Hand-over after the visit: geared servo axis

The customer supplies machine builders, who bolt his units into feeders and small joints and put a pulley or pinion on the shaft. He wants a servo motor with gearhead as one ready unit, 3,000 a year. It should cost about 550 euros to make, tooling included.

**Duty.** 16 N m at 280 rpm all day, 30 N m in peaks, in both directions. The shaft carries 420 N across it, 12 mm from the mounting face, and 200 N pushing inward. Its support should last 20,000 hours. Backlash may be 25 arc minutes. The machine itself holds the axis when the power is off.

**Drive.** His drives stay: 160 V bus, 570 W lasting, 8.5 A peak. They are set for 4,500 rpm at the motor and 16 motor turns to one of the output. They need the absolute position within a motor turn, from a resolver or an encoder, and a winding temperature signal.

**Machine side.** A 35 mm pilot, 4 mm high, and four M4 screws on a 44 mm circle. The shaft is 12 h7 x 18 with a 4 x 4 x 14 key and an M4 centre thread, its tip 24.5 mm from the face. The machine clears a body up to 55 mm across for the first 70 mm behind the face.

**Bare motor.** He also sells the motor alone, on the standard 58 mm square flange: pilot 40 x 2.5, four 4.8 mm holes on a 63 mm circle, plain shaft 9 x 20.

**Cables.** One for power and one for feedback, both with M23 plugs. The fitter decides at the machine whether they leave forward or rearward.

**Room and mass.** 280 mm long with the shaft, 65 wide and 110 high with the sockets along the axis, not counting the cables' plugs; 3.2 kg.

**Surroundings.** Bolted to a metal frame in air up to 40 C, with dust and some oil mist but no washing down.

## Design

**What the motor has to give**

16 N m at 280 rpm is 469 W. Through 16:1 at an assumed 94%, the motor gives 16 / (16 x 0.94) = 1.06 N m at 4,500 rpm, and 2.0 N m at the 30 N m peak. The unit must also come apart: the customer sells the motor alone, with its own flange and a plain shaft. So I make a complete motor, a complete gearhead, and a joint between them that a fitter can close.

**Sixteen to one inside 55 mm**

A single planetary stage would need a ring 15 times as large as its sun. Even a 42 mm ring, about the most that 55 mm can hold, leaves a sun of 2.8 mm. With two spur stages of 4:1, wheel and pinion share some 24.5 mm between the output's axis and the wall. That leaves a wheel of 16.3 mm radius, whose one mesh would carry 16 / 0.0163 = 980 N. In a planetary stage with three planets on a 12 mm radius, each mesh carries 16 / (3 x 0.012) / 2 = 222 N. I take two planetary stages of 4:1, with 24 teeth on sun and planets and 72 in the ring. Both stages share one ring and one tooth form.

The module follows from the wall. M4 screws run into the ring's rear end, and a thread with 1 mm of metal on each side needs 6 mm. Module 0.6 puts the ring's root at 22.35 mm radius, which leaves 5.1 mm even in a 55 mm body. Module 0.5 leaves 6.4 mm in a 50 mm body, so 0.5 it is.

Output planets are 16 mm wide, input planets 8. With 10% for uneven sharing, the ring's teeth see about 440 MPa of contact stress at the rated torque and 600 at the peak. That lets me shape them in 42CrMo4 bought at about 30 HRC, and hardening drops out. The cost aim decides this. A broach would be quicker, but can't pass the narrower bearing seats in front. The suns and planets see more: about 1,000 MPa between sun and planet at the peak. They are hobbed in 16MnCr5 and case-hardened.

Planet pins held at one end would tilt. At the peak a pin carries 833 N, and 833 x 17.2² / (6 x 210,000 x 30.7) = 0.006 rad, or 0.1 mm across the tooth. So each carrier is a cage with two cheeks and three posts, cut from one piece, and each 5 mm pin is pressed into both cheeks. The planets run on needle cages.

Tooth clearance lets a planet's centre move 0.035 mm and the needles add 0.01. That is 0.045 / 12 = 13 arc minutes per stage. A quarter of the first stage's share reaches the output, so the total is 16. With the needles at their loosest it is about 20.

**The pilot is a bearing**

The pilot is 35 mm, and so is a 6003. If the front bearing stands 4 mm out of the face, its outer ring is the pilot. The two 6003 then sit 17 mm apart, and the front one is loaded with 420 x 30 / 17 = 741 N. At a 6.0 kN rating that gives (6,000 / 741)³ million turns, about 31,000 hours at 280 rpm. Behind the face with a separate pilot, the load would be 840 N and the life about 22,000 hours, in a longer barrel. The price is that the machine's bore now touches a bearing ring, so it must not be a press fit.

The barrel holds ring teeth, both bearing seats and the mounting face in one piece. A 7 mm web separates the outer rings, and a spacer of the same length separates the inner ones.

**Joining a plain shaft to a sun**

A slit hub clamps the 9 mm shaft with one M4 screw. At 3.5 kN and a friction of 0.12 it holds 3,500 x 0.12 x 0.009 = 3.8 N m, against 2.0. A key would rattle on reversal, and the bare motor's shaft has to stay plain. The hub runs in its own 6903 in the adapter, and the input sun is pressed into it. The clamp is tightened through a 9 mm hole before the flange bolts, so that the motor centres itself on the hub. The hole's mouth is tapped M10 x 1, and a taper screw plug closes it last. The adapter is sawn from square 6061 extrusion and turned; a die for so plain a block isn't worth its cost.

**Winding, magnets and heat**

Nine slots and six poles give short end turns. The stack is 52 mm across and 57 long, with 36 turns of 0.67 wire per tooth. I expect 0.275 N m/A hot, so the rated point takes about 4 A and the peak an estimated 7.8 A. The line-to-line voltage from the magnets peaks near 120 V cold, under the 160 V bus.

This slotting cogs 18 times a turn. The magnets therefore sit in three rows, each turned on by a third of that 20 degree period. They are loaf-shaped, bonded to milled flats and wrapped, with 0.5 mm of air gap.

Hot copper loses 1.5 x 4² x 2.27 = 54 W, the iron an estimated 14 and the gears 30. I estimate 120 C at the case and 137 C in the winding. That rules out an encoder with electronics inside, so feedback is a frameless resolver. The winding is potted to carry heat to the housing, with a 155 C thermistor buried in it. Seals are FKM, and the gear grease is for 150 C.

Both housings and the rear cover are die-cast in A380. Milled from solid, each would cost long machine time 3,000 times a year; castings need only seats, faces and holes. In return the shapes need draft and even walls. The motor body parts along its side flats, with a core slide from each end. Corner channels let a key reach the flange bolts.

The rotor is fixed by a 6001 in front and floats on a 608 behind, where a wave washer takes up the play.

**Cables that leave either way**

Fixed sockets would need two versions. I buy right-angle M23 receptacles that swivel, and set them 28 mm apart on a shelf of the rear housing. Each turns from forward, round the outside, to rearward. Phase and thermistor leads pass through two windows in the bearing wall, then all leads rise through the shelf. They have 35 mm to spare, so they are crimped outside the mouth before the insert snaps in.

**Building it**

The wound stack is shrunk into the hot housing and potted. The rotor goes in from behind, then the rear housing, resolver, receptacles and cover. In the gearhead, bearings and spacer go into the barrel first, then the output cage with its planets. A shim under the second sun is picked to leave the first stage 0.2 to 0.4 mm of end play, and 6 g of grease go in for life. The rear cover comes off for the resolver and leads, and once the screw plug is out, four bolts and the clamp free the motor.

**Against the brief**

- 16 N m at 280 rpm, 30 N m peak: not shown yet. The peak's 7.8 A is an estimate within a tenth of the drive's 8.5, so the current has to be measured; gear life is to be tested, and the key's load is open.
- 16:1 and 4,500 rpm: met.
- 160 V, 570 W, 8.5 A: to be tested. On paper 469 / 0.94 + 54 + 14 = 567 W and 7.8 A are just inside, but the 94% is assumed, the rubbing seals of the 6001 and 608 aren't counted, and up to what speed 160 V can drive the peak is open. Seal drag and that speed have to be worked out; if the drag takes more than the 3 W left, those bearings need lighter seals.
- Shaft loads and 20,000 hours: met for rolling fatigue only, 31,000 hours for the front output bearing. The 200 N inward rests on it too, but at 0.27 of its 741 N hardly shortens that. Grease life in the output bearings and the hot motor bearings isn't shown; it has to be worked out at their measured temperatures and is to be tested.
- Backlash: to be tested. With teeth at their nominal thickness it is 16 arc minutes, about 20 at the loosest needle fit, and the tolerance of the cut teeth comes on top; it must be set to keep the sum within 25.
- Machine interface, 55 mm body for 70 mm: met, 50 mm for 73 mm. Only 1 mm of metal stands outside each mounting thread.
- Bare motor flange and shaft: met, 58 mm square, pilot 40 x 2.5, four 4.8 mm holes on 63 mm, shaft 9 x 20.
- Position and temperature signals: met.
- Cables forward or rearward: met by the receptacles. Plugs side by side are to be tested, as the elbows are only 2.9 mm apart when parallel; the plugs' nuts must be under 28 mm across.
- Room: met, 58 mm wide, 97 high, and 254.5 long with the elbows forward or 274 with them rearward, against 65, 110 and 280.
- Mass: met, an estimated 2.7 kg of 3.2.
- Continuous duty at 40 C: to be tested. At 120 C the case is too hot to touch. A yellow hot-surface sign on top of the motor therefore warns of it, and the instructions must tell the machine builder to guard the whole unit, sockets included, against touch without shutting off its air. The customer has yet to be asked whether his builders can do that.
- Dust and oil mist: to be tested. The screw plug closes the clamp's access hole, and only a hex key removes it. Left open, the hole would leave just the bearings' seals to keep dirt out, and a thin finger could reach the hub at 4,500 rpm.
- 550 euros: not costed; parts, assembly and the tooling's share at 3,000 a year have to be added up. Cast housings, the unhardened ring, one tooth form and the bought resolver serve it.

Two limits go into the data sheet. At 30 N m the key bears 5,000 N / (10 x 1.5) = 333 MPa, so a hub that reverses under load must be clamped as well. As the brief wants this peak both ways, that stays open until the customer says whether his pulleys and pinions can be clamped. There is no brake, and a hanging load can turn the gears backward.

The unit can't be released until all the tests named above are passed and the open sums and questions are settled.

design.py (build123d, millimetres) builds the pieces and their assembly, and ends with product, the parts list, where each made piece names the folder of its shop programs. Its other words: bodies: what moves as one, the first standing still; joins: how the copies of a body hold; joints: a tree, each at 0 in the pose drawn; holds_by: the pair that keeps a setting, or hand, or load; couples: gears, screws, belts and cables; cables: drawn only; order: each copy with the way it comes from, and how far; show: about six seconds of the product at work; stands: false if it is held, hung or bolted down; mounted: what a wall, door or bench holds; planet: wheels on a carrier; in_place: wound, tied or threaded where it sits; yearly: how many are made in a year; spec: the ratings, loads, sizes and flows of such a product; drives: what moves each axis; tools: tool points with their payload; tolerances: datums, sizes and fits that matter, by piece. Part 1 of 3:

FILE: design.py
"""Brushless servo motor, 58 mm frame, with a two-stage 16:1 planetary gearhead and two swivelling M23 receptacles."""
import functools
import math

from build123d import *


# The axis runs along x, rearward from the motor's flange. Round pieces are drawn along their own z, with y up.
FRAME = 58
AXIS_Z = FRAME / 2
LEAD_IN = 0.4
BORE_FIT = 0.005  # k5 seat in a bearing's inner ring
PRESS = 0.025  # ground shaft in a reamed hub
PILOT_PLAY = 0.03
PITCH = {2.5: 0.45, 4: 0.7, 6: 1}
TAP_DRILL = {2.5: 2.05, 4: 3.3}
CLEAR = {2.5: 2.9, 4: 4.5}
DRILL_POINT = 140

# Bearings: bore, outside, width, outside of the inner ring
B6001 = (12, 28, 8, 17.1)
B608 = (8, 22, 7, 12.5)
B6903 = (17, 30, 7, 21.2)
B6003 = (17, 35, 10, 22.8)
# Circlips DIN 471 and DIN 472, by shaft or bore: groove diameter, thickness, radial width, height of the lugs
SHAFT_CLIP = {12: (11.5, 1, 1.7, 3.3), 17: (16.2, 1, 2.3, 3.8)}
BORE_CLIP = {28: (29.4, 1.2, 2.9, 4.8), 30: (31.4, 1.2, 3, 4.8)}
HUB_RING = (16.4, 1.2, 1.75)  # SW 17 has no lugs, as it turns inside those of the bore's circlip
CLIP_PLAY = 0.1

# Motor housing: a cored die casting, parted along its side flats
HOUSING_L = 100
FLANGE_T, FLANGE_R = 7.5, 3
FLAT_HALF, EDGE = 16, 0.8
CHANNEL_FOOT, CHANNEL_FLOOR = 24, 27.9
SCALLOP_FLOOR, SCALLOP_END = 26.9, 22.5
SIDE_DRAFT, END_DRAFT = 1, 3
MOTOR_PILOT_D, MOTOR_PILOT_H = 40, 2.5  # metric servo flange: pilot 40, four holes on a 63 circle, shaft 9 x 20
FLANGE_PCD, FLANGE_HOLE = 63, 4.8
MOTOR_SHAFT_D, MOTOR_SHAFT_L = 9, 20
FRONT_BEARING_X = 1.5
FRONT_WALL, FRONT_LIP_D = 12, 23
WINDING_ROOM_D = 49.8
FRONT_BOSS_D, FRONT_RECESS_D, FRONT_FLOOR, CAST_R = 35, 48.4, 4, 1  # cored out round the bearing's boss
TIE_AT = [(sx * 25.3, sy * 14.3) for sx in (1, -1) for sy in (1, -1)]
TIE_L, TIE_TAP = 30, 7.5

# Stator: nine teeth, 36 turns of 0.67 wire on each, three in series a phase, star: 1.56 ohm between lines, 0.31 N m/A cold and 0.275 hot
STATOR_D, STATOR_BORE, STACK_X = 52, 28, 24
SHRINK_FIT = 0.08  # goes in at 180 C; 0.03 is left when the motor is 100 K warm
SHEET, SHEETS = 0.5, 114
STACK_L = SHEET * SHEETS
SLOTS, TOOTH_W, SLOT_MOUTH = 9, 5, 2.2
TIP_R, SHOE, SLOT_FLOOR, SLOT_DEPTH = 15, 15.6, 22.4, 22.9
PEG_R, PEG_TEETH, PEG_HOLE, PEG_D, PEG_L = 23.9, (0, 4, 5), 1.5, 1.3, 2  # one behind a tooth of each phase; they clock the sheets, and the stack in the shrinking jig
LINER = 0.25
INSULATOR_D, INSULATOR_T, INSULATOR_H, INSULATOR_WALL = 49.2, 2, 7, 1
GATE_FLAT = 24.1  # keeps the gate's stub off the housing
LINER_L = STACK_L + 2 * INSULATOR_T  # laps through both insulators: 2 mm of path from wire to iron
COIL_GAP, WIRE_D, TAIL_PITCH = 0.8, 0.67, 3
COIL_IN, COIL_KNEE, COIL_OUT, COIL_OUT_BUILD = SHOE + LINER + 0.05, 21.3, SLOT_FLOOR - LINER - 0.05, 2.5
TAIL_R, TAIL_H = 18.5, 9
POTTING_H = 8
PTC_ANGLE, PTC_R, PTC_D = 70, 19.5, 2

# Rotor: six poles of loaf magnets on flats, in three rows, 0.5 air gap
POLES, MAGNET_ROWS, MAGNET_D, MAGNET_W = 6, 3, 26.6, 10.5
ROW_SKEW = 360 / math.lcm(SLOTS, POLES) / MAGNET_ROWS  # a third of the cogging's period from row to row, which leaves 0.5% of the rated torque
CORE_AF, CORE_BORE, GLUE, WRAP = 20, 14, 0.05, 0.2
CORE_FIT = "H6"  # 0.01 to 0.03 tight on the shaft: this grip alone carries the motor's torque
ROTOR_COLLAR_D, ROTOR_NECK_D = 16, 11

# Rear housing and cover: die castings, each parted at the joint between them
REAR_L, COVER_T = 26, 4
REAR_FLAT_HALF, REAR_LEDGE, REAR_LEDGE_OUT = 12.3, 17.3, 27.5
SHELF_HALF, SHELF_T, SHELF_STOCK = 27.3, 4.5, 1
SPIGOT_L, SPIGOT_BORE = 5, 46.4
O_RING, O_GROOVE_D, O_GROOVE_W = (49, 1.5), 49.6, 2.2
REAR_HUB_D, REAR_HUB_L, REAR_HOLE_D = 28, 8, 15
WALL_FROM, WALL_TO, CAVITY_D = 0.5, 6.5, 44
BAY_R, BAY_W, BAY_FROM, BAY_ARC = 19.7, 8, 112, 316  # room for cleats, earth lug and leads; a rib stays under the receptacles' inner screws
WAVE_GAP, WAVE_FREE = 1, 2  # the wave washer's room and free height: it still presses when it has pushed the rotor forward onto the circlip and the housing is hot
WINDOW_ANGLES, WINDOW_R, WINDOW_W, WINDOW_L = (55, 125), 19.3, 5, 9
TIE_HEAD_D, TIE_SINK = 4.7, 2.7
COVER_AT = [(sx * 13.3, sy * 25.5) for sx in (1, -1) for sy in (1, -1)]
COVER_SINK_D, COVER_SINK, COVER_TAP = 5.3, 2.2, 5
COVER_GROOVE_R, COVER_GROOVE_W, FACE_GROOVE = sum(O_RING) / 2, 2, 1.15  # squeezes a 1.5 cord by 23%, on a land 3 wide between bay and counterbores
COVER_RECESS_D, COVER_RECESS = 44, 1.2
REAR_BEARING_X = HOUSING_L + WALL_FROM - WAVE_GAP - B608[2]

# Size 15 frameless resolver
RESOLVER_D, RESOLVER_BODY_D, RESOLVER_L, RESOLVER_FLANGE = 36.8, 33.5, 16, 3.5
RESOLVER_SEAT, RESOLVER_ROTOR_D, RESOLVER_BORE, RESOLVER_ROTOR_L = 3.5, 20, 6.35, 15
RESOLVER_ROTOR_X = HOUSING_L + RESOLVER_SEAT + 1
RESOLVER_SPACER_X = REAR_BEARING_X + B608[2]
RESOLVER_SPACER_BORE, RESOLVER_SPACER_D, RESOLVER_SPACER_L = 8.1, 12, RESOLVER_ROTOR_X - RESOLVER_SPACER_X
RESOLVER_KEY, RESOLVER_KEY_X = (2, 8, 1.2), RESOLVER_ROTOR_X + 6.5  # DIN 6885 A 2 x 2 x 8: width, length, depth in the shaft
WASHER_X, WASHER_T = RESOLVER_ROTOR_X + RESOLVER_ROTOR_L, 1.6
ROTOR_END_X = WASHER_X + 5.7
CLEAT_ANGLES, CLEAT_R, CLEAT_D, CLEAT_T, CLEAT_DRAW = (30, 150, 270), 20.55, 6, 2, 0.15
EARTH_ANGLE, EARTH_R, LUG_D, LUG_T, LUG_REACH, EARTH_WASHER_T = 215, 20.85, 4.6, 0.8, 7, 0.4

# M23 x 1 right-angle receptacles, flange 25.7 square with holes 19.8 square
SWIVEL_X, SWIVEL_Y = 113.3, 14
POWER_TURN, FEEDBACK_TURN = -9, -3
BASE_W, BASE_T, BASE_HOLES, BASE_NECK_H, LEAD_HOLE = 25.7, 4, 19.8, 6, 10
BASE_TAP, SHELF_TAP = 4.7, 5.5  # blind over the cavity, right through the shelf's edges
PLUG_AXIS, ELBOW_HALF, ELBOW_NECK_D, ELBOW_TAIL, ELBOW_FRONT = 27, 12.2, 22.4, 14.8, -17
COLLAR_D, COLLAR_END, SLEEVE_START, MOUTH, PLUG_THREAD = 24.8, -19.5, -21, -36.5, 23
INSERT_D, INSERT_FACE, INSERT_BACK = 19.6, -24, -12
PIN_TAIL, LEAD_BEND = INSERT_BACK - 3, INSERT_BACK + 4  # the insert's skirt shrouds the crimp barrels from the earthed elbow, and the leads leave it straight
PIN_TIP = {2: -34.5, 1: -33.5}
PIN_COLLAR, SLEEVE_NECK_D, SLEEVE_BEAD = (-22, -20), 21, (22.2, -18.6, -17.4)
LATCH_X, LATCH_W, LATCH_L, LATCH_ROOT, LATCH_T, LATCH_BARB = -13.2, 4.4, 1.7, -19, 0.9, 0.5
SLEEVE_D, THREAD_GAPS, THREAD_GAP_ARC = 21.6, 3, 46  # the gaps take quick-lock plugs
POWER_PINS = [(1.5, -2), (-5, -1.5), (-1.5, -6.5), (-1.5, 4)]
BRAKE_PINS = [(2.8, 6), (5.2, 3.8), (6.4, 0.6), (6, -2.8)]  # empty cavities
SIGNAL_PINS = [(r * math.cos(math.radians(a)), r * math.sin(math.radians(a))) for r, n in ((6, 9), (2.2, 3)) for a in range(90, 450, 360 // n)]
LABEL_L, LABEL_W, LABEL_T, TOP_LABEL_X, SIDE_LABEL_X = 51, 26, 0.1, 54.5, 57
WARNING_SIDE, WARNING_R, WARNING_X = 25, 2, 15  # the case reaches 120 C

# Adapter and clamp hub
ADAPTER_L, ADAPTER_CORNER, NECK_L, NECK_R = 25, 3, 2, 1.5
ACCESS_D, ACCESS_X, ACCESS_Y = 9, -16.8, -8.3
ACCESS_PLUG_D, ACCESS_PLUG_L, ACCESS_PLUG_KEY, ACCESS_PLUG_SINK, ACCESS_TAP = 10, 8, 5, 0.5, 10  # M10 x 1, for which the access hole is the tapping drill; the plug's taper stops it well above the hub
ADAPTER_SPIGOT_L, HUB_ROOM_D, ADAPTER_LIP_D, ADAPTER_LIP = 5.5, 30, 27, 1
SPIGOT_PLAY = 0.015  # centres the input sun in the ring
INPUT_BEARING_X = -30
FLANGE_BOLT_L, FLANGE_TAP, SPRING_WASHER_T = 16, 9, 1.2
BARREL_SCREW_L, BARREL_SINK_D, BARREL_SINK = 25, 7.5, 9
HUB_X, HUB_D, HUB_NECK_D, HUB_NECK_L, HUB_CLAMP_L = -32.3, 26, 20, 1.6, 14
SLIT_W, CROSS_SLIT_W, CLAMP_SEAT, CLAMP_SINK_D = 2, 0.8, 4, 7.4
BALANCE_FLAT, BALANCE_ANGLE = 10.7, -13  # takes off the 29 g mm that slits and screw leave

# Gearhead, 50 mm size: pilot 35 h6, four M4 on a 44 circle, shaft 12 h7 with key DIN 6885 A 4 x 4 x 14
FACE_X, BARREL_D, BARREL_EDGE = -100, 50, 0.8
BARREL_L = -FACE_X - ADAPTER_L - NECK_L
PILOT_H, PILOT_SEAT = 4, B6003[1] - 0.01  # the front bearing stands out of the face, and its outer ring is the pilot
OUT_D, OUT_L, OUT_TIP = 12, 18, 24.5
KEY_W, KEY_L, KEYWAY_DEPTH = 4, 14, 2.5
KEYWAY_FIT = 0.03  # P9
KEY_AT = -OUT_TIP + OUT_L / 2
MOUNT_PCD, MOUNT_TAP, CENTRE_TAP = 44, 8.5, 10
BARREL_BORE, REAR_BORE_L = 38, 7
# Two 6003 stand 17 apart, on both sides of a web: 420 N at 12 from the face puts 740 N on the front one, for 31,000 h at 280 rpm
WEB_AT, WEB_L, WEB_BORE = B6003[2] - PILOT_H, 7, 31
SPACER_BORE, SPACER_D, SHIM_D, SHIM_T = 17.1, 22, 24, 0.2  # the shim is picked to leave the inner rings no end play
OUT_SHOULDER_AT = WEB_AT + WEB_L + B6003[2]
OUT_SHOULDER_D, OUT_SHOULDER_L = 20, 1
RELIEF_D, RELIEF = 37.8, (OUT_SHOULDER_AT + 0.5, OUT_SHOULDER_AT + 5)  # run-out for the ring's teeth

# Two stages of 1 + 72 / 24 = 4, with 6 g of synthetic grease for 150 C, which fills two fifths of their free room and isn't drawn
MODULE, PRESSURE_ANGLE = 0.5, 20
BACKLASH, RING_BACKLASH = 0.015, 0.025  # off each tooth: 16 arc minutes at the output with the needles' play, and 0.055 of radial room in the ring
SUN_TEETH, PLANET_TEETH, PLANETS = 24, 24, 3
RING_TEETH = SUN_TEETH + 2 * PLANET_TEETH
STAGE = 1 + RING_TEETH / SUN_TEETH
ORBIT = MODULE * (SUN_TEETH + PLANET_TEETH) / 2
PLANET_ANGLES = [90 + k * 360 / PLANETS for k in range(PLANETS)]
GEAR_D, RING_TIP_D = MODULE * (SUN_TEETH + 2), 35.2
PIN_D, NEEDLE_D, NEEDLE_PLAY, CAGE_L = 5, 1.5, 0.01, 8  # K 5x8x8 on an h5 pin in a G6 bore: 0.005 to 0.02 of play
PLANET_BORE = PIN_D + 2 * NEEDLE_D + NEEDLE_PLAY
INPUT_W, OUTPUT_W = CAGE_L, 2 * CAGE_L
INPUT_PIN_L, OUTPUT_PIN_L, PIN_EDGE = 15.8, 23.8, 0.6
PIN_HOLE, PIN_DRILL, PIN_VENT, PIN_SINK, REAMER_SHORT = 4.98, 4.8, 3, 0.1, 0.5
THRUST_T, THRUST_D, PLANET_PLAY, STAGE_GAP = 0.5, 10, 0.1, 0.8
# Each carrier is a cage in one piece: three posts tie its two cheeks, and each pin is held in both
CARRIER_D, CARRIER_BORE, FRONT_CHEEK, OUT_REAR_CHEEK, FIRST_REAR_CHEEK = 34, 14, 5, 3, 2.5
POCKET_W, POCKET_R, POCKET_FLOOR = 16, 2.8, 3
OUT_POCKET, FIRST_POCKET = (width + 2 * (THRUST_T + PLANET_PLAY) for width in (OUTPUT_W, INPUT_W))
SHANK_D, KNURL_OVER, INPUT_SHANK_L = 9, 0.08, 9
BUSH_BORE, BUSH_D, BUSH_L, BUSH_PROUD, BUSH_RECESS, NOSE_L = 5, 8, 5, 0.3, 0.7, 5.5
SUN_SHIM_T, SUN_PLAY = 0.5, 0.15  # the shim is picked from 0.1 to 1.0, to leave the first stage 0.2 to 0.4 of end play
OUT_CARRIER_AT = OUT_SHOULDER_AT + OUT_SHOULDER_L + FRONT_CHEEK
OUT_END_AT = OUT_CARRIER_AT + OUT_POCKET + OUT_REAR_CHEEK
BUSH_AT = OUT_CARRIER_AT - BUSH_RECESS + BUSH_PROUD - BUSH_L
OUT_CARRIER_X = FACE_X + OUT_CARRIER_AT
FIRST_CARRIER_X = FACE_X + OUT_END_AT + STAGE_GAP + FRONT_CHEEK
FIRST_END_AT = FIRST_POCKET + FIRST_REAR_CHEEK
SUN_SHIM_X = FACE_X + BUSH_AT + BUSH_L + SUN_PLAY
SECOND_SUN_W = FIRST_CARRIER_X - FRONT_CHEEK - (SUN_SHIM_X + SUN_SHIM_T)
PIP_D, PIP_H = 4, 0.4
INPUT_SUN_W = HUB_X - (FIRST_CARRIER_X + SUN_PLAY + PIP_H)

BELOW = (Align.CENTER, Align.CENTER, Align.MAX)
ABOVE = (Align.CENTER, Align.CENTER, Align.MIN)


def tan(degrees):
    return math.tan(math.radians(degrees))


def polar(r, degrees):
    return r * math.cos(math.radians(degrees)), r * math.sin(math.radians(degrees))


def turned_by(point, degrees):
    return polar(math.hypot(*point), math.degrees(math.atan2(point[1], point[0])) + degrees)


def circle_of(pcd, first, count=4):
    return [polar(pcd / 2, first + k * 360 / count) for k in range(count)]


def drill_depth(size, tap):
    return tap + 3 * PITCH[size]


def chamfered(points):
    """(diameter, z) along a turned contour; a third number breaks that corner at 45 degrees."""
    out = []
    for k, (d, z, *size) in enumerate(points):
        if not size:
            out.append((d, z))
            continue
        for other in (points[k - 1], points[(k + 1) % len(points)]):
            way = Vector((other[0] - d) / 2, other[1] - z).normalized() * size[0]
            out.append((d + 2 * way.X, z + way.Y))
    return out


def outline(points, plane=Plane.XY):
    return plane * Face(Wire.make_polygon(points))


def half_section(points):
    """The sketch that is revolved about z."""
    return outline([(d / 2, z) for d, z in chamfered(points)], Plane.XZ)


def ring_section(bore, outside, start, end, edge=None):
    corner = (edge,) if edge else ()
    return half_section([(bore, start, *corner), (outside, start, *corner), (outside, end, *corner), (bore, end, *corner)])


@functools.cache
def drilled(d, depth):
    """A blind hole down from z = 0, with the drill's point."""
    with BuildPart() as hole:
        revolve(half_section([(0, 0), (d, 0), (d, -depth), (0, -depth - d / 2 / tan(DRILL_POINT / 2))]), Axis.Z)
    return hole.part


@functools.cache
def tapped(size, tap):
    """A blind tapped hole down from z = 0."""
    core, deep = TAP_DRILL[size], drill_depth(size, tap)
    with BuildPart() as hole:
        revolve(half_section([(0, 0), (size, 0), (size, -tap), (core, -tap), (core, -deep), (0, -deep - core / 2 / tan(DRILL_POINT / 2))]), Axis.Z)
    return hole.part


def facing(z, way, points):
    """Places on the face at z that looks along +z (way 1) or -z (way -1)."""
    return [Location((x, y, z), (0 if way > 0 else 180, 0, 0)) for x, y in points]


def flank(teeth, radii, thicker):
    """Radius and half the tooth's angle along an involute flank."""
    pitch = MODULE * teeth / 2
    base = pitch * math.cos(math.radians(PRESSURE_ANGLE))
    involute = lambda r: math.tan(math.acos(min(base / r, 1))) - math.acos(min(base / r, 1))
    return [(r, math.degrees((math.pi * MODULE / 2 + thicker) / 2 / pitch + involute(pitch) - involute(r))) for r in radii]


def toothed(teeth, side, root, first=0):
    """A gear's outline from one flank of three points, root to tip; the first tooth points at that angle."""
    edges, step = [], 360 / teeth
    for k in range(teeth):
        mid = first + k * step
        up = [polar(r, mid - half) for r, half in side]
        down = [polar(r, mid + half) for r, half in side[::-1]]
        edges += [Edge.make_three_point_arc(*up), Edge.make_three_point_arc(up[-1], polar(side[-1][0], mid), down[0]), Edge.make_three_point_arc(*down),
                  Edge.make_three_point_arc(down[-1], polar(root, mid + step / 2), polar(side[0][0], mid + step - side[0][1]))]
    return Face(Wire(edges))


def spur_outline(teeth):
    pitch = MODULE * teeth / 2
    return toothed(teeth, flank(teeth, (pitch - 0.75 * MODULE, pitch, pitch + MODULE), -BACKLASH), pitch - 1.25 * MODULE)


def ring_flank(count=3):
    root = MODULE * (RING_TEETH / 2 + 1.25)
    return flank(RING_TEETH, [RING_TIP_D / 2 + (root - RING_TIP_D / 2) * k / (count - 1) for k in range(count)], RING_BACKLASH)


# ---------------------------------------------------------------- motor: housings

def side_at(y):
    """Half the housing's width at height y: the die parts at y = 0."""
    return FRAME / 2 - abs(y) * tan(SIDE_DRAFT)


def housing_section(floor):
    ledge = FLAT_HALF + EDGE
    with BuildSketch() as section:
        with BuildLine():
            Polyline((0, 0), (side_at(0), 0), (side_at(FLAT_HALF), FLAT_HALF), (side_at(FLAT_HALF) - EDGE, ledge), (CHANNEL_FOOT, ledge))
            ThreePointArc((CHANNEL_FOOT, ledge), polar(floor, 45), (ledge + 0.15, CHANNEL_FOOT))
            Polyline((ledge + 0.15, CHANNEL_FOOT), (ledge, FRAME / 2 - EDGE), (FLAT_HALF, FRAME / 2), (0, FRAME / 2), (0, 0))
        make_face()
        mirror(about=Plane.YZ)
        mirror(about=Plane.XZ)
    return section.sketch


def flange_section():
    top = FRAME / 2
    with BuildSketch() as section:
        Polygon((top, 0), (side_at(top), top), (-side_at(top), top), (-top, 0), (-side_at(top), -top), (side_at(top), -top), align=None)
        fillet([v for v in section.vertices() if abs(v.Y) > 1], FLANGE_R)
    return section.sketch


FLANGE_AT = circle_of(FLANGE_PCD, 45)
WASHER_HEEL = FLANGE_AT[0][1] - 2
FRONT_SEAT_END = FRONT_BEARING_X + B6001[2]
FRONT_GROOVE = (FRONT_BEARING_X - BORE_CLIP[28][1] - CLIP_PLAY, FRONT_BEARING_X)
HOUSING_PILOT = [(B6001[1], -MOTOR_PILOT_H), (MOTOR_PILOT_D - PILOT_PLAY, -MOTOR_PILOT_H, LEAD_IN), (MOTOR_PILOT_D - PILOT_PLAY, 0)]
HOUSING_SEAT = [(B6001[1] + 2 * LEAD_IN, -MOTOR_PILOT_H), (B6001[1], LEAD_IN - MOTOR_PILOT_H), (B6001[1], FRONT_SEAT_END), (FRONT_LIP_D, FRONT_SEAT_END), (FRONT_LIP_D, FRONT_WALL)]
HOUSING_BORE = [(STATOR_D + 0.8, HOUSING_L), (STATOR_D, HOUSING_L - 1), (STATOR_D, STACK_X), (WINDING_ROOM_D, STACK_X), (WINDING_ROOM_D, FRONT_WALL, 0.3), (FRONT_LIP_D, FRONT_WALL)]


def cored_ring(inside, outside, mouth, floor, over=0):
    """The section of a ring that is cored out from mouth to floor, with draft and a rounded floor; over carries it on past the mouth."""
    way, lean = math.copysign(1, mouth - floor), tan(END_DRAFT)
    deep = abs(mouth - floor)
    with BuildSketch(Plane.XZ, mode=Mode.PRIVATE) as ring:
        Polygon((inside / 2 - over * lean, mouth + way * over), (inside / 2 + deep * lean, floor), (outside / 2 - deep * lean, floor), (outside / 2 + over * lean, mouth + way * over), align=None)
        fillet([v for v in ring.vertices() if abs(v.Y - floor) < 1e-6], CAST_R)
    return ring.sketch.face()


def between_ends(start, end):
    """All between two faces that lean away from the parting; each is given as z at the parting and z at the top."""
    top = FRAME / 2
    corners = [(-top, start[1]), (0, start[0]), (top, start[1]), (top, end[1]), (0, end[0]), (-top, end[1])]
    return extrude(outline(corners, Plane.YZ), FRAME, both=True, mode=Mode.PRIVATE)


def housing_outside(start, end):
    flange_back = [FLANGE_T + (WASHER_HEEL - y) * tan(SIDE_DRAFT) for y in (0, FRAME / 2)]
    scallop_end = [SCALLOP_END + (y - WASHER_HEEL) * tan(END_DRAFT) for y in (0, FRAME / 2)]
    with BuildPart() as body:
        extrude(housing_section(CHANNEL_FLOOR), end, dir=(0, 0, 1))
        add(between_ends((0, 0), scallop_end), mode=Mode.SUBTRACT)
        extrude(housing_section(SCALLOP_FLOOR), 2 * SCALLOP_END, dir=(0, 0, 1))
        with BuildPart():
            extrude(Plane.XY.offset(start) * flange_section(), SCALLOP_END, dir=(0, 0, 1))
            add(between_ends((start, start), flange_back), mode=Mode.INTERSECT)
    return body.part


def make_motor_housing():
    with BuildPart() as housing:
        add(housing_outside(0, HOUSING_L))
        revolve(half_section([*HOUSING_PILOT, (B6001[1], 0)]), Axis.Z)
        revolve(half_section([(0, HOUSING_L), *HOUSING_BORE[:-1], *HOUSING_SEAT[::-1], (0, -MOTOR_PILOT_H)]), Axis.Z, mode=Mode.SUBTRACT)
        revolve(cored_ring(FRONT_BOSS_D, FRONT_RECESS_D, FRONT_WALL, FRONT_FLOOR), Axis.Z, mode=Mode.SUBTRACT)
        revolve(ring_section(FRONT_LIP_D, BORE_CLIP[28][0], *FRONT_GROOVE), Axis.Z, mode=Mode.SUBTRACT)
        with Locations(*FLANGE_AT):
            Cylinder(FLANGE_HOLE / 2, FLANGE_T, align=ABOVE, mode=Mode.SUBTRACT)
        with Locations(*facing(HOUSING_L, 1, TIE_AT)):
            add(tapped(2.5, TIE_TAP), mode=Mode.SUBTRACT)
    return housing.part


REAR_CORNER = [(FRAME / 2, REAR_FLAT_HALF), (REAR_LEDGE_OUT, REAR_LEDGE), (CHANNEL_FOOT, REAR_LEDGE), polar(CHANNEL_FLOOR + 0.5, 45), (REAR_LEDGE, CHANNEL_FOOT),
               (REAR_LEDGE, FRAME / 2 - EDGE), (REAR_LEDGE - EDGE, FRAME / 2)]
BASE_AT = [(side * SWIVEL_Y + a * BASE_HOLES / 2, SWIVEL_X - HOUSING_L + b * BASE_HOLES / 2) for side in (-1, 1) for a in (-1, 1) for b in (-1, 1)]
BASE_TAPS = {BASE_TAP: [at for at in BASE_AT if abs(at[0]) < SWIVEL_Y], SHELF_TAP: [at for at in BASE_AT if abs(at[0]) > SWIVEL_Y]}
WALL_TAPS = [polar(CLEAT_R, a) for a in CLEAT_ANGLES] + [polar(EARTH_R, EARTH_ANGLE)]
O_GROOVE = (-(SPIGOT_L + O_GROOVE_W) / 2, -(SPIGOT_L - O_GROOVE_W) / 2)
REAR_SPIGOT = [(SPIGOT_BORE, -SPIGOT_L), (STATOR_D - PILOT_PLAY, -SPIGOT_L, LEAD_IN), (STATOR_D - PILOT_PLAY, 0)]
REAR_SEAT = [(B608[1] + 2 * LEAD_IN, -REAR_HUB_L), (B608[1], LEAD_IN - REAR_HUB_L), (B608[1], WALL_FROM), (REAR_HOLE_D, WALL_FROM), (REAR_HOLE_D, RESOLVER_SEAT)]
RESOLVER_RECESS = [(RESOLVER_D + 2 * LEAD_IN, WALL_TO), (RESOLVER_D, WALL_TO - LEAD_IN), (RESOLVER_D, RESOLVER_SEAT), (REAR_HOLE_D, RESOLVER_SEAT)]
REAR_CAVITY = [(CAVITY_D, REAR_L), (CAVITY_D, WALL_TO)]
LEAD_HOLE_DEPTH = 16


def both_sides(right):
    return right + [(-x, y) for x, y in right[::-1]]


REAR_BOTTOM = [(x, -y) for x, y in REAR_CORNER[::-1]]
COVER_CORNERS = both_sides(REAR_BOTTOM + REAR_CORNER)
WINDOW_ENDS = [[turned_by((WINDOW_R, side * (WINDOW_L - WINDOW_W) / 2), angle) for side in (-1, 1)] for angle in WINDOW_ANGLES]


def rear_corners(top):
    """The section with the shelf that carries the receptacles; a long key passes under it to the flange bolts."""
    under = FRAME / 2 - SHELF_T
    return both_sides([*REAR_BOTTOM, *REAR_CORNER[:4], (REAR_CORNER[3][0], under), (SHELF_HALF, under), (SHELF_HALF, top)])


def drafted(corners, parting, end, draft):
    """A prism that tapers from its outline at the parting toward its end."""
    prism = Solid.extrude_taper(outline(corners), (0, 0, abs(end - parting)), draft)
    return Pos(0, 0, parting) * (prism if end > parting else prism.mirror(Plane.XY))


REAR_HUB = [(0, -REAR_HUB_L), (REAR_HUB_D - 2 * (REAR_HUB_L - SPIGOT_L) * tan(END_DRAFT), -REAR_HUB_L), (REAR_HUB_D, -SPIGOT_L)]


def rear_room(stock=0):
    with BuildSketch(mode=Mode.PRIVATE) as room:
        Circle(CAVITY_D / 2 - stock)
        SlotArc(Edge.make_circle(BAY_R, start_angle=0, end_angle=BAY_ARC).rotate(Axis.Z, BAY_FROM), BAY_W - 2 * stock)
    return room.sketch.face()


def make_rear_housing():
    with BuildPart() as housing:
        add(drafted(rear_corners(FRAME / 2 + SHELF_STOCK), REAR_L, 0, SIDE_DRAFT))
        split(bisect_by=Plane.ZX.offset(FRAME / 2), keep=Keep.BOTTOM)  # the shelf is faced
        revolve(half_section([*REAR_HUB, *REAR_SPIGOT[1:], (0, 0)]), Axis.Z)
        revolve(cored_ring(REAR_HUB_D, SPIGOT_BORE, -SPIGOT_L, WALL_FROM), Axis.Z, mode=Mode.SUBTRACT)
        revolve(half_section([(0, REAR_L), *REAR_CAVITY, *RESOLVER_RECESS[:-1], *REAR_SEAT[::-1], (0, -REAR_HUB_L)]), Axis.Z, mode=Mode.SUBTRACT)
        revolve(ring_section(O_GROOVE_D, STATOR_D, *O_GROOVE), Axis.Z, mode=Mode.SUBTRACT)
        extrude(Plane.XY.offset(WALL_TO) * rear_room(), REAR_L - WALL_TO, dir=(0, 0, 1), mode=Mode.SUBTRACT)
        with BuildSketch(Plane.XY.offset(WALL_FROM)):
            for angle in WINDOW_ANGLES:
                with Locations(polar(WINDOW_R, angle)):
                    SlotOverall(WINDOW_L, WINDOW_W, rotation=angle + 90)
        extrude(amount=WALL_TO - WALL_FROM, mode=Mode.SUBTRACT)
        with Locations(*facing(REAR_L, 1, TIE_AT)):
            CounterBoreHole(CLEAR[2.5] / 2, TIE_HEAD_D / 2, TIE_SINK, REAR_L)
        with Locations(*facing(REAR_L, 1, COVER_AT)):
            add(tapped(2.5, COVER_TAP), mode=Mode.SUBTRACT)
        with Locations(*facing(WALL_TO, 1, WALL_TAPS)):
            Cylinder(2.5 / 2, WALL_TO, align=BELOW, mode=Mode.SUBTRACT)
        for depth, places in BASE_TAPS.items():
            with Locations(*[Location((x, FRAME / 2, z), (-90, 0, 0)) for x, z in places]):
                add(tapped(2.5, depth), mode=Mode.SUBTRACT)
        with Locations(*[Location((side * SWIVEL_Y, FRAME / 2, SWIVEL_X - HOUSING_L), (-90, 0, 0)) for side in (-1, 1)]):
            Cylinder(LEAD_HOLE / 2, LEAD_HOLE_DEPTH, align=BELOW, mode=Mode.SUBTRACT)
    return housing.part


COVER_HOLLOW = [(COVER_RECESS_D, 0), (COVER_RECESS_D - 2 * COVER_RECESS, COVER_RECESS), (0, COVER_RECESS)]


def make_rear_cover():
    with BuildPart() as cover:
        add(drafted(COVER_CORNERS, 0, COVER_T, END_DRAFT))
        revolve(half_section([(0, 0), *COVER_HOLLOW]), Axis.Z, mode=Mode.SUBTRACT)
        revolve(ring_section(2 * COVER_GROOVE_R - COVER_GROOVE_W, 2 * COVER_GROOVE_R + COVER_GROOVE_W, 0, FACE_GROOVE), Axis.Z, mode=Mode.SUBTRACT)
        with Locations(*facing(COVER_T, 1, COVER_AT)):
            CounterBoreHole(CLEAR[2.5] / 2, COVER_SINK_D / 2, COVER_SINK)
    return cover.part


def make_top_label():
    with BuildPart() as label:
        with BuildSketch():
            RectangleRounded(LABEL_L, LABEL_W, 1.5)
        extrude(amount=LABEL_T)
    return label.part


def make_warning_label():
    half, rise = WARNING_SIDE / 2, WARNING_SIDE * tan(60) / 4
    with BuildPart() as label:
        with BuildSketch() as sign:
            Polygon((-half, -rise), (half, -rise), (0, rise), align=None)
            fillet(sign.vertices(), WARNING_R)
        extrude(amount=LABEL_T)
    return label.part


def make_side_label():
    half = LABEL_W / 2
    skin = [(-side_at(y), y) for y in (-half, 0, half)]
    with BuildPart() as label:
        extrude(outline(skin + [(x - LABEL_T, y) for x, y in skin[::-1]]), LABEL_L / 2, both=True)
        with BuildSketch(Plane.YZ):
            RectangleRounded(LABEL_W, LABEL_L, 1.5)
        extrude(amount=-FRAME, mode=Mode.INTERSECT)
    return label.part


# ---------------------------------------------------------------- motor: stator

TOOTH_ANGLES = [90 + k * 360 / SLOTS for k in range(SLOTS)]
HALF_PITCH = 180 / SLOTS
PEG_AT = [polar(PEG_R, TOOTH_ANGLES[k]) for k in PEG_TEETH]


def slot_points(inset=0.0, mouth=STATOR_BORE / 2 - 1):
    """A slot that lies along +x, between two parallel-sided teeth."""
    floor, pitch = SLOT_FLOOR - inset, math.radians(HALF_PITCH)
    knee = (SLOT_DEPTH - inset - floor * math.cos(pitch)) / math.sin(pitch)
    side = [(mouth, -SLOT_MOUTH / 2 + inset), (TIP_R + inset, -SLOT_MOUTH / 2 + inset),
            *[turned_by(p, -HALF_PITCH) for p in ((SHOE + inset, TOOTH_W / 2 + inset), (floor, TOOTH_W / 2 + inset), (floor, knee))]]
    return [*side, *[(x, -y) for x, y in side[::-1]]]


def slot_outlines(**sizes):
    return [outline([turned_by(p, a + HALF_PITCH) for p in slot_points(**sizes)]) for a in TOOTH_ANGLES]


def make_stator_lamination():
    with BuildPart() as lamination:
        with BuildSketch():
            Circle((STATOR_D + SHRINK_FIT) / 2)
            Circle(STATOR_BORE / 2, mode=Mode.SUBTRACT)
            add(slot_outlines(), mode=Mode.SUBTRACT)
            with Locations(*PEG_AT):
                Circle(PEG_HOLE / 2, mode=Mode.SUBTRACT)
        extrude(amount=SHEET)
    return lamination.part


def make_slot_liner():
    with BuildPart() as liner:
        extrude(outline(slot_points()[1:-1] + slot_points(LINER)[-2:0:-1]), LINER_L, dir=(0, 0, 1))
    return liner.part


@functools.cache
def make_end_insulator():
    fence = INSULATOR_H - INSULATOR_T
    with BuildPart() as insulator:
        with BuildSketch():
            Circle(INSULATOR_D / 2)
            Circle(STATOR_BORE / 2 + 0.3, mode=Mode.SUBTRACT)
            add(slot_outlines(), mode=Mode.SUBTRACT)
            with Locations((0, -GATE_FLAT)):
                Rectangle(INSULATOR_D, INSULATOR_D, align=(Align.CENTER, Align.MAX), mode=Mode.SUBTRACT)
        extrude(amount=INSULATOR_T)
        with BuildSketch(Plane.XY.offset(INSULATOR_T)):
            with PolarLocations(SHOE - INSULATOR_WALL / 2 - 0.1, SLOTS, TOOTH_ANGLES[0]):
                Rectangle(INSULATOR_WALL, TOOTH_W - 0.2)
            with PolarLocations(SLOT_FLOOR + INSULATOR_WALL / 2 + 0.2, SLOTS, TOOTH_ANGLES[0]):
                Rectangle(INSULATOR_WALL + 0.1, 2 * TOOTH_W)
        extrude(amount=fence, taper=SIDE_DRAFT)
        with BuildSketch():
            with Locations(*PEG_AT):
                Circle(PEG_D / 2)
        extrude(amount=-PEG_L, taper=SIDE_DRAFT)
    return insulator.part


@functools.cache
def make_coil():
    """Wound on the tooth that points along +x, about the middle of the stack; both tails stand out at the rear."""
    inside_w, inside_l = TOOTH_W + 2 * LINER, LINER_L
    builds = [(r, r * tan(HALF_PITCH) - COIL_GAP / 2 - inside_w / 2) for r in (COIL_IN, COIL_KNEE)] + [(COIL_OUT, COIL_OUT_BUILD)]
    with BuildPart() as coil:
        for r, build in builds:
            with BuildSketch(Plane.YZ.offset(r)):
                RectangleRounded(inside_w + 2 * build, inside_l + 2 * build, build + 0.3)
        loft(ruled=True)
        with BuildSketch(Plane.YZ):
            Rectangle(inside_w, inside_l)
        extrude(amount=SLOT_FLOOR, mode=Mode.SUBTRACT)
        with Locations(*[(TAIL_R, side * TAIL_PITCH / 2, inside_l / 2 + 1) for side in (-1, 1)]):
            Cylinder(WIRE_D / 2, TAIL_H - INSULATOR_T - 1, align=ABOVE)
    return coil.part


@functools.cache
def make_thermistor():
    with BuildPart() as thermistor:
        with Locations((0, 0, POTTING_H - 3.5)):
            Cylinder(PTC_D / 2, 2.5, align=ABOVE)
        fillet(thermistor.edges().filter_by(GeomType.CIRCLE), 0.3)
        with Locations((-0.45, 0, POTTING_H - 1.2), (0.45, 0, POTTING_H - 1.2)):
            Cylinder(0.2, TAIL_H - POTTING_H + 1.2, align=ABOVE)
    return thermistor.part


def make_potting():
    """Epoxy, poured round a core plug: it stands on the housing's front wall, fills the slots and covers both ends of the winding."""
    floor, end = FRONT_WALL - STACK_X, STACK_L + INSULATOR_T
    with BuildPart() as potting:
        revolve(half_section([(STATOR_BORE, -INSULATOR_T), (WINDING_ROOM_D, -INSULATOR_T), (WINDING_ROOM_D, floor, 0.3), (STATOR_BORE, floor)]), Axis.Z)
        revolve(cored_ring(FRONT_BOSS_D, FRONT_RECESS_D, floor, FRONT_FLOOR - STACK_X), Axis.Z)
        revolve(half_section([(STATOR_BORE, end), (INSULATOR_D + 0.1, end), (INSULATOR_D + 0.1, STACK_L), (STATOR_D, STACK_L), (STATOR_D, STACK_L + POTTING_H), (STATOR_BORE, STACK_L + POTTING_H)]), Axis.Z)
        extrude([Pos(0, 0, -INSULATOR_T) * slot for slot in slot_outlines(inset=LINER + 0.1, mouth=STATOR_BORE / 2 + 0.1)], LINER_L, dir=(0, 0, 1))
        with Locations(Location((0, 0, 0), (0, 180, 0)), (0, 0, STACK_L)):
            add(make_end_insulator(), mode=Mode.SUBTRACT)
        with Locations(*[Location((0, 0, STACK_L / 2), (0, 0, a)) for a in TOOTH_ANGLES]):
            add(make_coil(), mode=Mode.SUBTRACT)
        with Locations(Location((*polar(PTC_R, PTC_ANGLE), STACK_L), (0, 0, PTC_ANGLE))):
            add(make_thermistor(), mode=Mode.SUBTRACT)
    return max(potting.solids(), key=lambda solid: solid.volume)


# ---------------------------------------------------------------- motor: rotor

ROTOR_GROOVE = (FRONT_BEARING_X - SHAFT_CLIP[12][1] - CLIP_PLAY, FRONT_BEARING_X)
ROTOR_SEAT_X = -1.5
THREAD_RELIEF = (4.6, WASHER_X - 2.5, WASHER_X - 0.5)
RESOLVER_SEAT_D, REAR_SEAT_END = RESOLVER_BORE - PILOT_PLAY, RESOLVER_ROTOR_X - 1
ROTOR_FRONT = [(0, -MOTOR_SHAFT_L), (MOTOR_SHAFT_D, -MOTOR_SHAFT_L, 0.6), (MOTOR_SHAFT_D, ROTOR_SEAT_X), (B6001[0] + BORE_FIT, ROTOR_SEAT_X, LEAD_IN),
               (B6001[0] + BORE_FIT, FRONT_SEAT_END), (ROTOR_COLLAR_D, FRONT_SEAT_END, 0.3), (ROTOR_COLLAR_D, STACK_X)]
ROTOR_REAR = [(0, ROTOR_END_X), (6, ROTOR_END_X, 0.7), (6, THREAD_RELIEF[1]), (RESOLVER_SEAT_D, THREAD_RELIEF[1]), (RESOLVER_SEAT_D, REAR_SEAT_END),
              (B608[0] + BORE_FIT, REAR_SEAT_END, 0.3), (B608[0] + BORE_FIT, REAR_BEARING_X), (ROTOR_NECK_D, REAR_BEARING_X, 0.3), (ROTOR_NECK_D, STACK_X + STACK_L),
              (CORE_BORE + PRESS, STACK_X + STACK_L, 0.6), (CORE_BORE + PRESS, STACK_X), (ROTOR_COLLAR_D, STACK_X)]


def keyway(d, at, width, length, depth):
    """A round-ended seat for a key, in the top of a shaft."""
    with BuildPart(mode=Mode.PRIVATE) as seat:
        with BuildSketch(Plane.XZ.offset(-d / 2)):
            with Locations((0, at)):
                SlotOverall(length, width - KEYWAY_FIT, rotation=90)
        extrude(amount=depth)
    return seat.part


def make_rotor_shaft():
    with BuildPart() as shaft:
        revolve(half_section(ROTOR_FRONT + ROTOR_REAR[-2::-1]), Axis.Z)
        revolve(ring_section(SHAFT_CLIP[12][0], ROTOR_COLLAR_D, *ROTOR_GROOVE), Axis.Z, mode=Mode.SUBTRACT)
        revolve(ring_section(THREAD_RELIEF[0], ROTOR_NECK_D, *THREAD_RELIEF[1:]), Axis.Z, mode=Mode.SUBTRACT)
        add(keyway(RESOLVER_SEAT_D, RESOLVER_KEY_X, *RESOLVER_KEY), mode=Mode.SUBTRACT)
    return shaft.part


MAGNET_L = STACK_L / MAGNET_ROWS
ROW_ANGLES = [(row - MAGNET_ROWS // 2) * ROW_SKEW for row in range(MAGNET_ROWS)]


def make_rotor_core():
    """One flat for each magnet; the rows are turned against each other."""
    with BuildPart() as core:
        for row, angle in enumerate(ROW_ANGLES):
            with BuildSketch(Plane.XY.offset(row * MAGNET_L)):
                RegularPolygon(CORE_AF / 2, POLES, major_radius=False, rotation=angle + 180 / POLES)
            extrude(amount=MAGNET_L)
        revolve(half_section([(0, 0), (CORE_BORE + 2 * LEAD_IN, 0), (CORE_BORE, LEAD_IN), (CORE_BORE, STACK_L - LEAD_IN), (CORE_BORE + 2 * LEAD_IN, STACK_L), (0, STACK_L)]), Axis.Z, mode=Mode.SUBTRACT)
    return core.part


def make_magnet():
    """Lies on the flat that looks along +x."""
    with BuildPart() as magnet:
        with BuildSketch(Plane.XY.offset(0.1)):
            Circle(MAGNET_D / 2)
            with Locations((CORE_AF / 2 + GLUE, 0)):
                Rectangle(CORE_AF, MAGNET_W, align=(Align.MIN, Align.CENTER), mode=Mode.INTERSECT)
        extrude(amount=MAGNET_L - 0.2)
    return magnet.part


def make_resolver_spacer():
    with BuildPart() as spacer:
        revolve(ring_section(RESOLVER_SPACER_BORE, RESOLVER_SPACER_D, 0, RESOLVER_SPACER_L, 0.2), Axis.Z)
    return spacer.part


def make_resolver_rotor():
    with BuildPart() as rotor:
        revolve(ring_section(RESOLVER_BORE, RESOLVER_ROTOR_D, 0, RESOLVER_ROTOR_L, 0.25), Axis.Z)
        Box(RESOLVER_KEY[0] + 0.01, RESOLVER_BORE / 2 + 1, RESOLVER_ROTOR_L, align=(Align.CENTER, Align.MIN, Align.MIN), mode=Mode.SUBTRACT)
    return rotor.part


def make_ring(bore, outside, length, edge=None):
    with BuildPart() as ring:
        revolve(ring_section(bore, outside, 0, length, edge), Axis.Z)
    return ring.part


def make_resolver_stator():
    bore = RESOLVER_ROTOR_D + 0.6
    with BuildPart() as stator:
        revolve(half_section([(bore, 0), (RESOLVER_D - PILOT_PLAY, 0, 0.3), (RESOLVER_D - PILOT_PLAY, RESOLVER_FLANGE), (RESOLVER_BODY_D, RESOLVER_FLANGE),
                              (RESOLVER_BODY_D, RESOLVER_L, 0.5), (bore, RESOLVER_L)]), Axis.Z)
    return stator.part


CLEAT_HEEL = RESOLVER_SEAT + RESOLVER_FLANGE - WALL_TO


def make_cleat():
    with BuildPart() as cleat:
        with Locations((0, 0, CLEAT_DRAW)):
            Cylinder(CLEAT_D / 2, CLEAT_HEEL + CLEAT_T - CLEAT_DRAW, align=ABOVE)
        with Locations((RESOLVER_D / 2 + 0.3 - CLEAT_R, 0)):
            Box(CLEAT_D, CLEAT_D, CLEAT_HEEL, align=(Align.MAX, Align.CENTER, Align.MIN), mode=Mode.SUBTRACT)
        Hole(2.7 / 2)
    return cleat.part


def make_earth_lug():
    with BuildPart() as lug:
        with BuildSketch():
            Circle(LUG_D / 2)
            Rectangle(2.2, LUG_REACH - 1, align=(Align.CENTER, Align.MAX))
            Circle(2.7 / 2, mode=Mode.SUBTRACT)
        extrude(amount=LUG_T)
        with BuildSketch(Plane.XZ.offset(LUG_REACH)):
            with Locations((0, 1.4)):
                Circle(1.2)
        extrude(amount=-3.5)
    return lug.part


def make_wave_washer():
    """Three waves; drawn as it sits."""
    strip, mean, width = 0.25, 9.4, 2.6
    rise = lambda a: (WAVE_GAP - strip) / 2 * (1 + math.cos(math.radians(3 * a)))
    sections = [Rot(0, 0, a) * Pos(mean, 0, rise(a) + strip / 2) * Plane.XZ.location * Face.make_rect(width, strip) for a in range(0, 121, 10)]
    with BuildPart() as washer:
        wave = loft(sections, mode=Mode.PRIVATE)
        with PolarLocations(0, 3):
            add(wave)
    return washer.part


# ---------------------------------------------------------------- adapter and clamp hub

ADAPTER_END = -(ADAPTER_L + NECK_L + ADAPTER_SPIGOT_L)
INPUT_SEAT_END = INPUT_BEARING_X + B6903[2]
INPUT_GROOVE = (INPUT_BEARING_X - BORE_CLIP[30][1] - CLIP_PLAY, INPUT_BEARING_X)
ADAPTER_SEAT = [(B6903[1] + 2 * LEAD_IN, ADAPTER_END), (B6903[1], ADAPTER_END + LEAD_IN), (B6903[1], INPUT_SEAT_END), (ADAPTER_LIP_D, INPUT_SEAT_END), (ADAPTER_LIP_D, INPUT_SEAT_END + ADAPTER_LIP)]
ADAPTER_ROOM = [(MOTOR_PILOT_D + 2 * LEAD_IN, 0), (MOTOR_PILOT_D, -LEAD_IN), (MOTOR_PILOT_D, -MOTOR_PILOT_H - 0.5), (HUB_ROOM_D, -MOTOR_PILOT_H - 0.5),
                (HUB_ROOM_D, INPUT_SEAT_END + ADAPTER_LIP), (ADAPTER_LIP_D, INPUT_SEAT_END + ADAPTER_LIP)]
ADAPTER_SPIGOT = [(B6903[1], ADAPTER_END), (BARREL_BORE - SPIGOT_PLAY, ADAPTER_END, LEAD_IN), (BARREL_BORE - SPIGOT_PLAY, -ADAPTER_L - NECK_L), (BARREL_D, -ADAPTER_L - NECK_L, 0.2), (BARREL_D, -ADAPTER_L)]
BARREL_SCREW_AT = circle_of(MOUNT_PCD, 0)
ACCESS_DEPTH = 22
ADAPTER_CORNERS = both_sides([(FRAME / 2 - ADAPTER_CORNER, -FRAME / 2), (FRAME / 2, ADAPTER_CORNER - FRAME / 2), (FRAME / 2, FRAME / 2 - ADAPTER_CORNER), (FRAME / 2 - ADAPTER_CORNER, FRAME / 2)])


def make_adapter():
    with BuildPart() as adapter:
        extrude(outline(ADAPTER_CORNERS), ADAPTER_L, dir=(0, 0, -1))
        revolve(half_section([*ADAPTER_SPIGOT, (B6903[1], -ADAPTER_L)]), Axis.Z)
        fillet([e for e in adapter.edges().filter_by(GeomType.CIRCLE) if abs(e.radius - BARREL_D / 2) < 0.01 and abs(e.arc_center.Z + ADAPTER_L) < 0.01], NECK_R)
        revolve(half_section([(0, 0), *ADAPTER_ROOM[:-1], *ADAPTER_SEAT[::-1], (0, ADAPTER_END)]), Axis.Z, mode=Mode.SUBTRACT)
        revolve(ring_section(ADAPTER_LIP_D, BORE_CLIP[30][0], *INPUT_GROOVE), Axis.Z, mode=Mode.SUBTRACT)
        with Locations(*BARREL_SCREW_AT):
            CounterBoreHole(CLEAR[4] / 2, BARREL_SINK_D / 2, BARREL_SINK, ADAPTER_L + NECK_L)
        with Locations(*FLANGE_AT):
            add(tapped(4, FLANGE_TAP), mode=Mode.SUBTRACT)
        with Locations(Location((ACCESS_Y, FRAME / 2, ACCESS_X), (-90, 0, 0))):
            CounterSinkHole(ACCESS_D / 2, ACCESS_PLUG_D / 2 + LEAD_IN, ACCESS_DEPTH, 90)
            Cylinder(ACCESS_PLUG_D / 2, ACCESS_TAP, align=BELOW, mode=Mode.SUBTRACT)
    return adapter.part


HUB_SHOULDER = INPUT_SEAT_END - HUB_X
HUB_CLAMP_AT = HUB_SHOULDER + HUB_NECK_L
HUB_L = HUB_CLAMP_AT + HUB_CLAMP_L
HUB_GROOVE = (INPUT_BEARING_X - HUB_X - HUB_RING[1] - CLIP_PLAY, INPUT_BEARING_X - HUB_X)
# The sun's shank swells the journal by 0.013, to an m5 seat.
HUB_OUTSIDE = [(SHANK_D, 0, LEAD_IN), (B6903[0], 0, LEAD_IN), (B6903[0], HUB_SHOULDER), (HUB_NECK_D, HUB_SHOULDER), (HUB_NECK_D, HUB_CLAMP_AT),
               (HUB_D, HUB_CLAMP_AT, LEAD_IN), (HUB_D, HUB_L, LEAD_IN), (MOTOR_SHAFT_D, HUB_L, LEAD_IN)]
CLAMP_AT = ACCESS_X - HUB_X


def make_clamp_hub():
    with BuildPart() as hub:
        revolve(half_section(HUB_OUTSIDE), Axis.Z)
        revolve(ring_section(HUB_RING[0], HUB_D, *HUB_GROOVE), Axis.Z, mode=Mode.SUBTRACT)
        with Locations((0, 0, HUB_CLAMP_AT)):
            Box(HUB_D, HUB_D, CROSS_SLIT_W, align=(Align.MAX, Align.CENTER, Align.MAX), mode=Mode.SUBTRACT)
            Box(HUB_D, SLIT_W, HUB_L, align=(Align.MAX, Align.CENTER, Align.MIN), mode=Mode.SUBTRACT)
        with BuildSketch(Plane.XZ.offset(-CLAMP_SEAT)):
            with Locations((ACCESS_Y - HUB_D / 4, CLAMP_AT)):
                SlotCenterToCenter(HUB_D / 2, CLAMP_SINK_D)
        extrude(amount=-HUB_D, mode=Mode.SUBTRACT)
        with Locations(Location((ACCESS_Y, CLAMP_SEAT, CLAMP_AT), (-90, 0, 0))):
            CounterBoreHole(4 / 2, CLEAR[4] / 2, CLAMP_SEAT)
        with Locations(Location((*polar(BALANCE_FLAT, BALANCE_ANGLE), HUB_CLAMP_AT), (0, 0, BALANCE_ANGLE))):
            Box(HUB_D, HUB_D, HUB_CLAMP_L, align=(Align.MIN, Align.CENTER, Align.MIN), mode=Mode.SUBTRACT)
    return hub.part


# ---------------------------------------------------------------- gearhead

MOUNT_AT = circle_of(MOUNT_PCD, 45)

BARREL_FRONT = [(PILOT_SEAT + 2 * LEAD_IN, 0), (PILOT_SEAT, LEAD_IN), (PILOT_SEAT, WEB_AT), (WEB_BORE, WEB_AT)]
BARREL_REAR = [(BARREL_BORE + 0.6, BARREL_L), (BARREL_BORE, BARREL_L - 0.3), (BARREL_BORE, BARREL_L - REAR_BORE_L), (RING_TIP_D, BARREL_L - REAR_BORE_L), (RING_TIP_D, RELIEF[1])]
BARREL_SEAT = [(RING_TIP_D, RELIEF[0]), (B6003[1], RELIEF[0] - LEAD_IN), (B6003[1], WEB_AT + WEB_L), (WEB_BORE, WEB_AT + WEB_L)]


def make_ring_barrel():
    """Ring gear, both bearing seats and the mounting face in one piece."""
    with BuildPart() as barrel:
        revolve(half_section([*BARREL_FRONT[::-1], (BARREL_D, 0, BARREL_EDGE), (BARREL_D, BARREL_L, 0.2), *BARREL_REAR, (RELIEF_D, RELIEF[1]), (RELIEF_D, RELIEF[0]), *BARREL_SEAT]), Axis.Z)
        extrude(Plane.XY.offset(sum(RELIEF) / 2) * toothed(RING_TEETH, ring_flank(), RING_TIP_D / 2, 180 / RING_TEETH), BARREL_L, dir=(0, 0, 1), mode=Mode.SUBTRACT)
        with Locations(*facing(0, -1, MOUNT_AT), *facing(BARREL_L, 1, BARREL_SCREW_AT)):
            add(tapped(4, MOUNT_TAP), mode=Mode.SUBTRACT)
    return barrel.part


def make_bearing_spacer():
    """Between the inner rings, as long as the web: it takes the force that presses the shaft in."""
    with BuildPart() as spacer:
        revolve(ring_section(SPACER_BORE, SPACER_D, 0, WEB_L, 0.2), Axis.Z)
    return spacer.part


PIN_AT = [polar(ORBIT, a) for a in PLANET_ANGLES]


def cage_cuts(start, length, end, pin_length):
    """A carrier's pockets, open to the rim, and its pin holes, in line through both cheeks; each ends in a shoulder for the pin and a vent."""
    floor = end - PIN_SINK - pin_length
    hole = [(0, end), (PIN_D + 0.6, end), (PIN_HOLE, end - 0.3), (PIN_HOLE, floor + REAMER_SHORT), (PIN_DRILL, floor + REAMER_SHORT), (PIN_DRILL, floor),
            (PIN_VENT, floor), (PIN_VENT, start - FRONT_CHEEK), (0, start - FRONT_CHEEK)]
    with BuildPart(mode=Mode.PRIVATE) as cut:
        with BuildSketch(Plane.YZ.offset(POCKET_FLOOR)):
            with Locations((0, start + length / 2)):
                RectangleRounded(POCKET_W, length, POCKET_R)
        extrude(amount=CARRIER_D / 2)
        with Locations((ORBIT, 0)):
            add(Solid.revolve(half_section(hole), 360, Axis.Z))
    return [cut.part.rotate(Axis.Z, angle) for angle in PLANET_ANGLES]


OUT_CLIP_AT = -PILOT_H - SHIM_T
OUT_SEAT_D = B6003[0] + BORE_FIT
OUT_SHAFT_GROOVE = (OUT_CLIP_AT - SHAFT_CLIP[17][1] - CLIP_PLAY, OUT_CLIP_AT)
OUT_SHAFT_SECTION = [(0, -OUT_TIP), (OUT_D, -OUT_TIP, 0.6), (OUT_D, OUT_L - OUT_TIP), (OUT_SEAT_D, OUT_L - OUT_TIP, LEAD_IN), (OUT_SEAT_D, OUT_SHOULDER_AT),
                     (OUT_SHOULDER_D, OUT_SHOULDER_AT), (OUT_SHOULDER_D, OUT_CARRIER_AT - FRONT_CHEEK), (CARRIER_D, OUT_CARRIER_AT - FRONT_CHEEK, LEAD_IN),
                     (CARRIER_D, OUT_END_AT, LEAD_IN), (0, OUT_END_AT)]
SUN_ROOM = [(CARRIER_BORE + 2 * LEAD_IN, OUT_END_AT), (CARRIER_BORE, OUT_END_AT - LEAD_IN), (CARRIER_BORE, OUT_CARRIER_AT - BUSH_RECESS)]
BUSH_HOLE = [(BUSH_D + 0.6, SUN_ROOM[-1][1]), (BUSH_D, SUN_ROOM[-1][1] - 0.3), (BUSH_D, BUSH_AT), (7, BUSH_AT)]
BUSH_DRILL_DEPTH = OUT_END_AT - BUSH_AT + 1.5


def make_output_shaft():
    with BuildPart() as shaft:
        revolve(half_section(OUT_SHAFT_SECTION), Axis.Z)
        revolve(ring_section(SHAFT_CLIP[17][0], CARRIER_D, *OUT_SHAFT_GROOVE), Axis.Z, mode=Mode.SUBTRACT)
        revolve(half_section([(0, OUT_END_AT), *SUN_ROOM, *BUSH_HOLE, (0, BUSH_AT)]), Axis.Z, mode=Mode.SUBTRACT)
        with Locations((0, 0, OUT_END_AT)):
            add(drilled(BUSH_HOLE[-1][0], BUSH_DRILL_DEPTH), mode=Mode.SUBTRACT)
        for cut in cage_cuts(OUT_CARRIER_AT, OUT_POCKET, OUT_END_AT, OUTPUT_PIN_L):
            add(cut, mode=Mode.SUBTRACT)
        with Locations(*facing(-OUT_TIP, -1, [(0, 0)])):
            add(tapped(4, CENTRE_TAP), mode=Mode.SUBTRACT)
        add(keyway(OUT_D, KEY_AT, KEY_W, KEY_L, KEYWAY_DEPTH), mode=Mode.SUBTRACT)
    return shaft.part


def make_key(width, length):
    with BuildPart() as key:
        with BuildSketch():
            SlotOverall(length, width)
        extrude(amount=width)
        chamfer(key.edges().group_by(Axis.Z)[-1] + key.edges().group_by(Axis.Z)[0], 0.2)
    return key.part


FIRST_CARRIER_SECTION = [(CARRIER_BORE, FIRST_END_AT, LEAD_IN), (CARRIER_BORE, 0), (SHANK_D, 0), (SHANK_D, -FRONT_CHEEK, LEAD_IN), (CARRIER_D, -FRONT_CHEEK, LEAD_IN), (CARRIER_D, FIRST_END_AT, LEAD_IN)]


def make_first_carrier():
    with BuildPart() as carrier:
        revolve(half_section(FIRST_CARRIER_SECTION), Axis.Z)
        for cut in cage_cuts(0, FIRST_POCKET, FIRST_END_AT, INPUT_PIN_L):
            add(cut, mode=Mode.SUBTRACT)
    return carrier.part


def planet(width):
    with BuildPart() as gear:
        extrude(spur_outline(PLANET_TEETH), width, dir=(0, 0, 1))
        revolve(ring_section(PLANET_BORE, GEAR_D + 0.02, 0, width, 0.3), Axis.Z, mode=Mode.INTERSECT)
    return gear.part


def make_input_planet():
    return planet(INPUT_W)


def make_output_planet():
    return planet(OUTPUT_W)
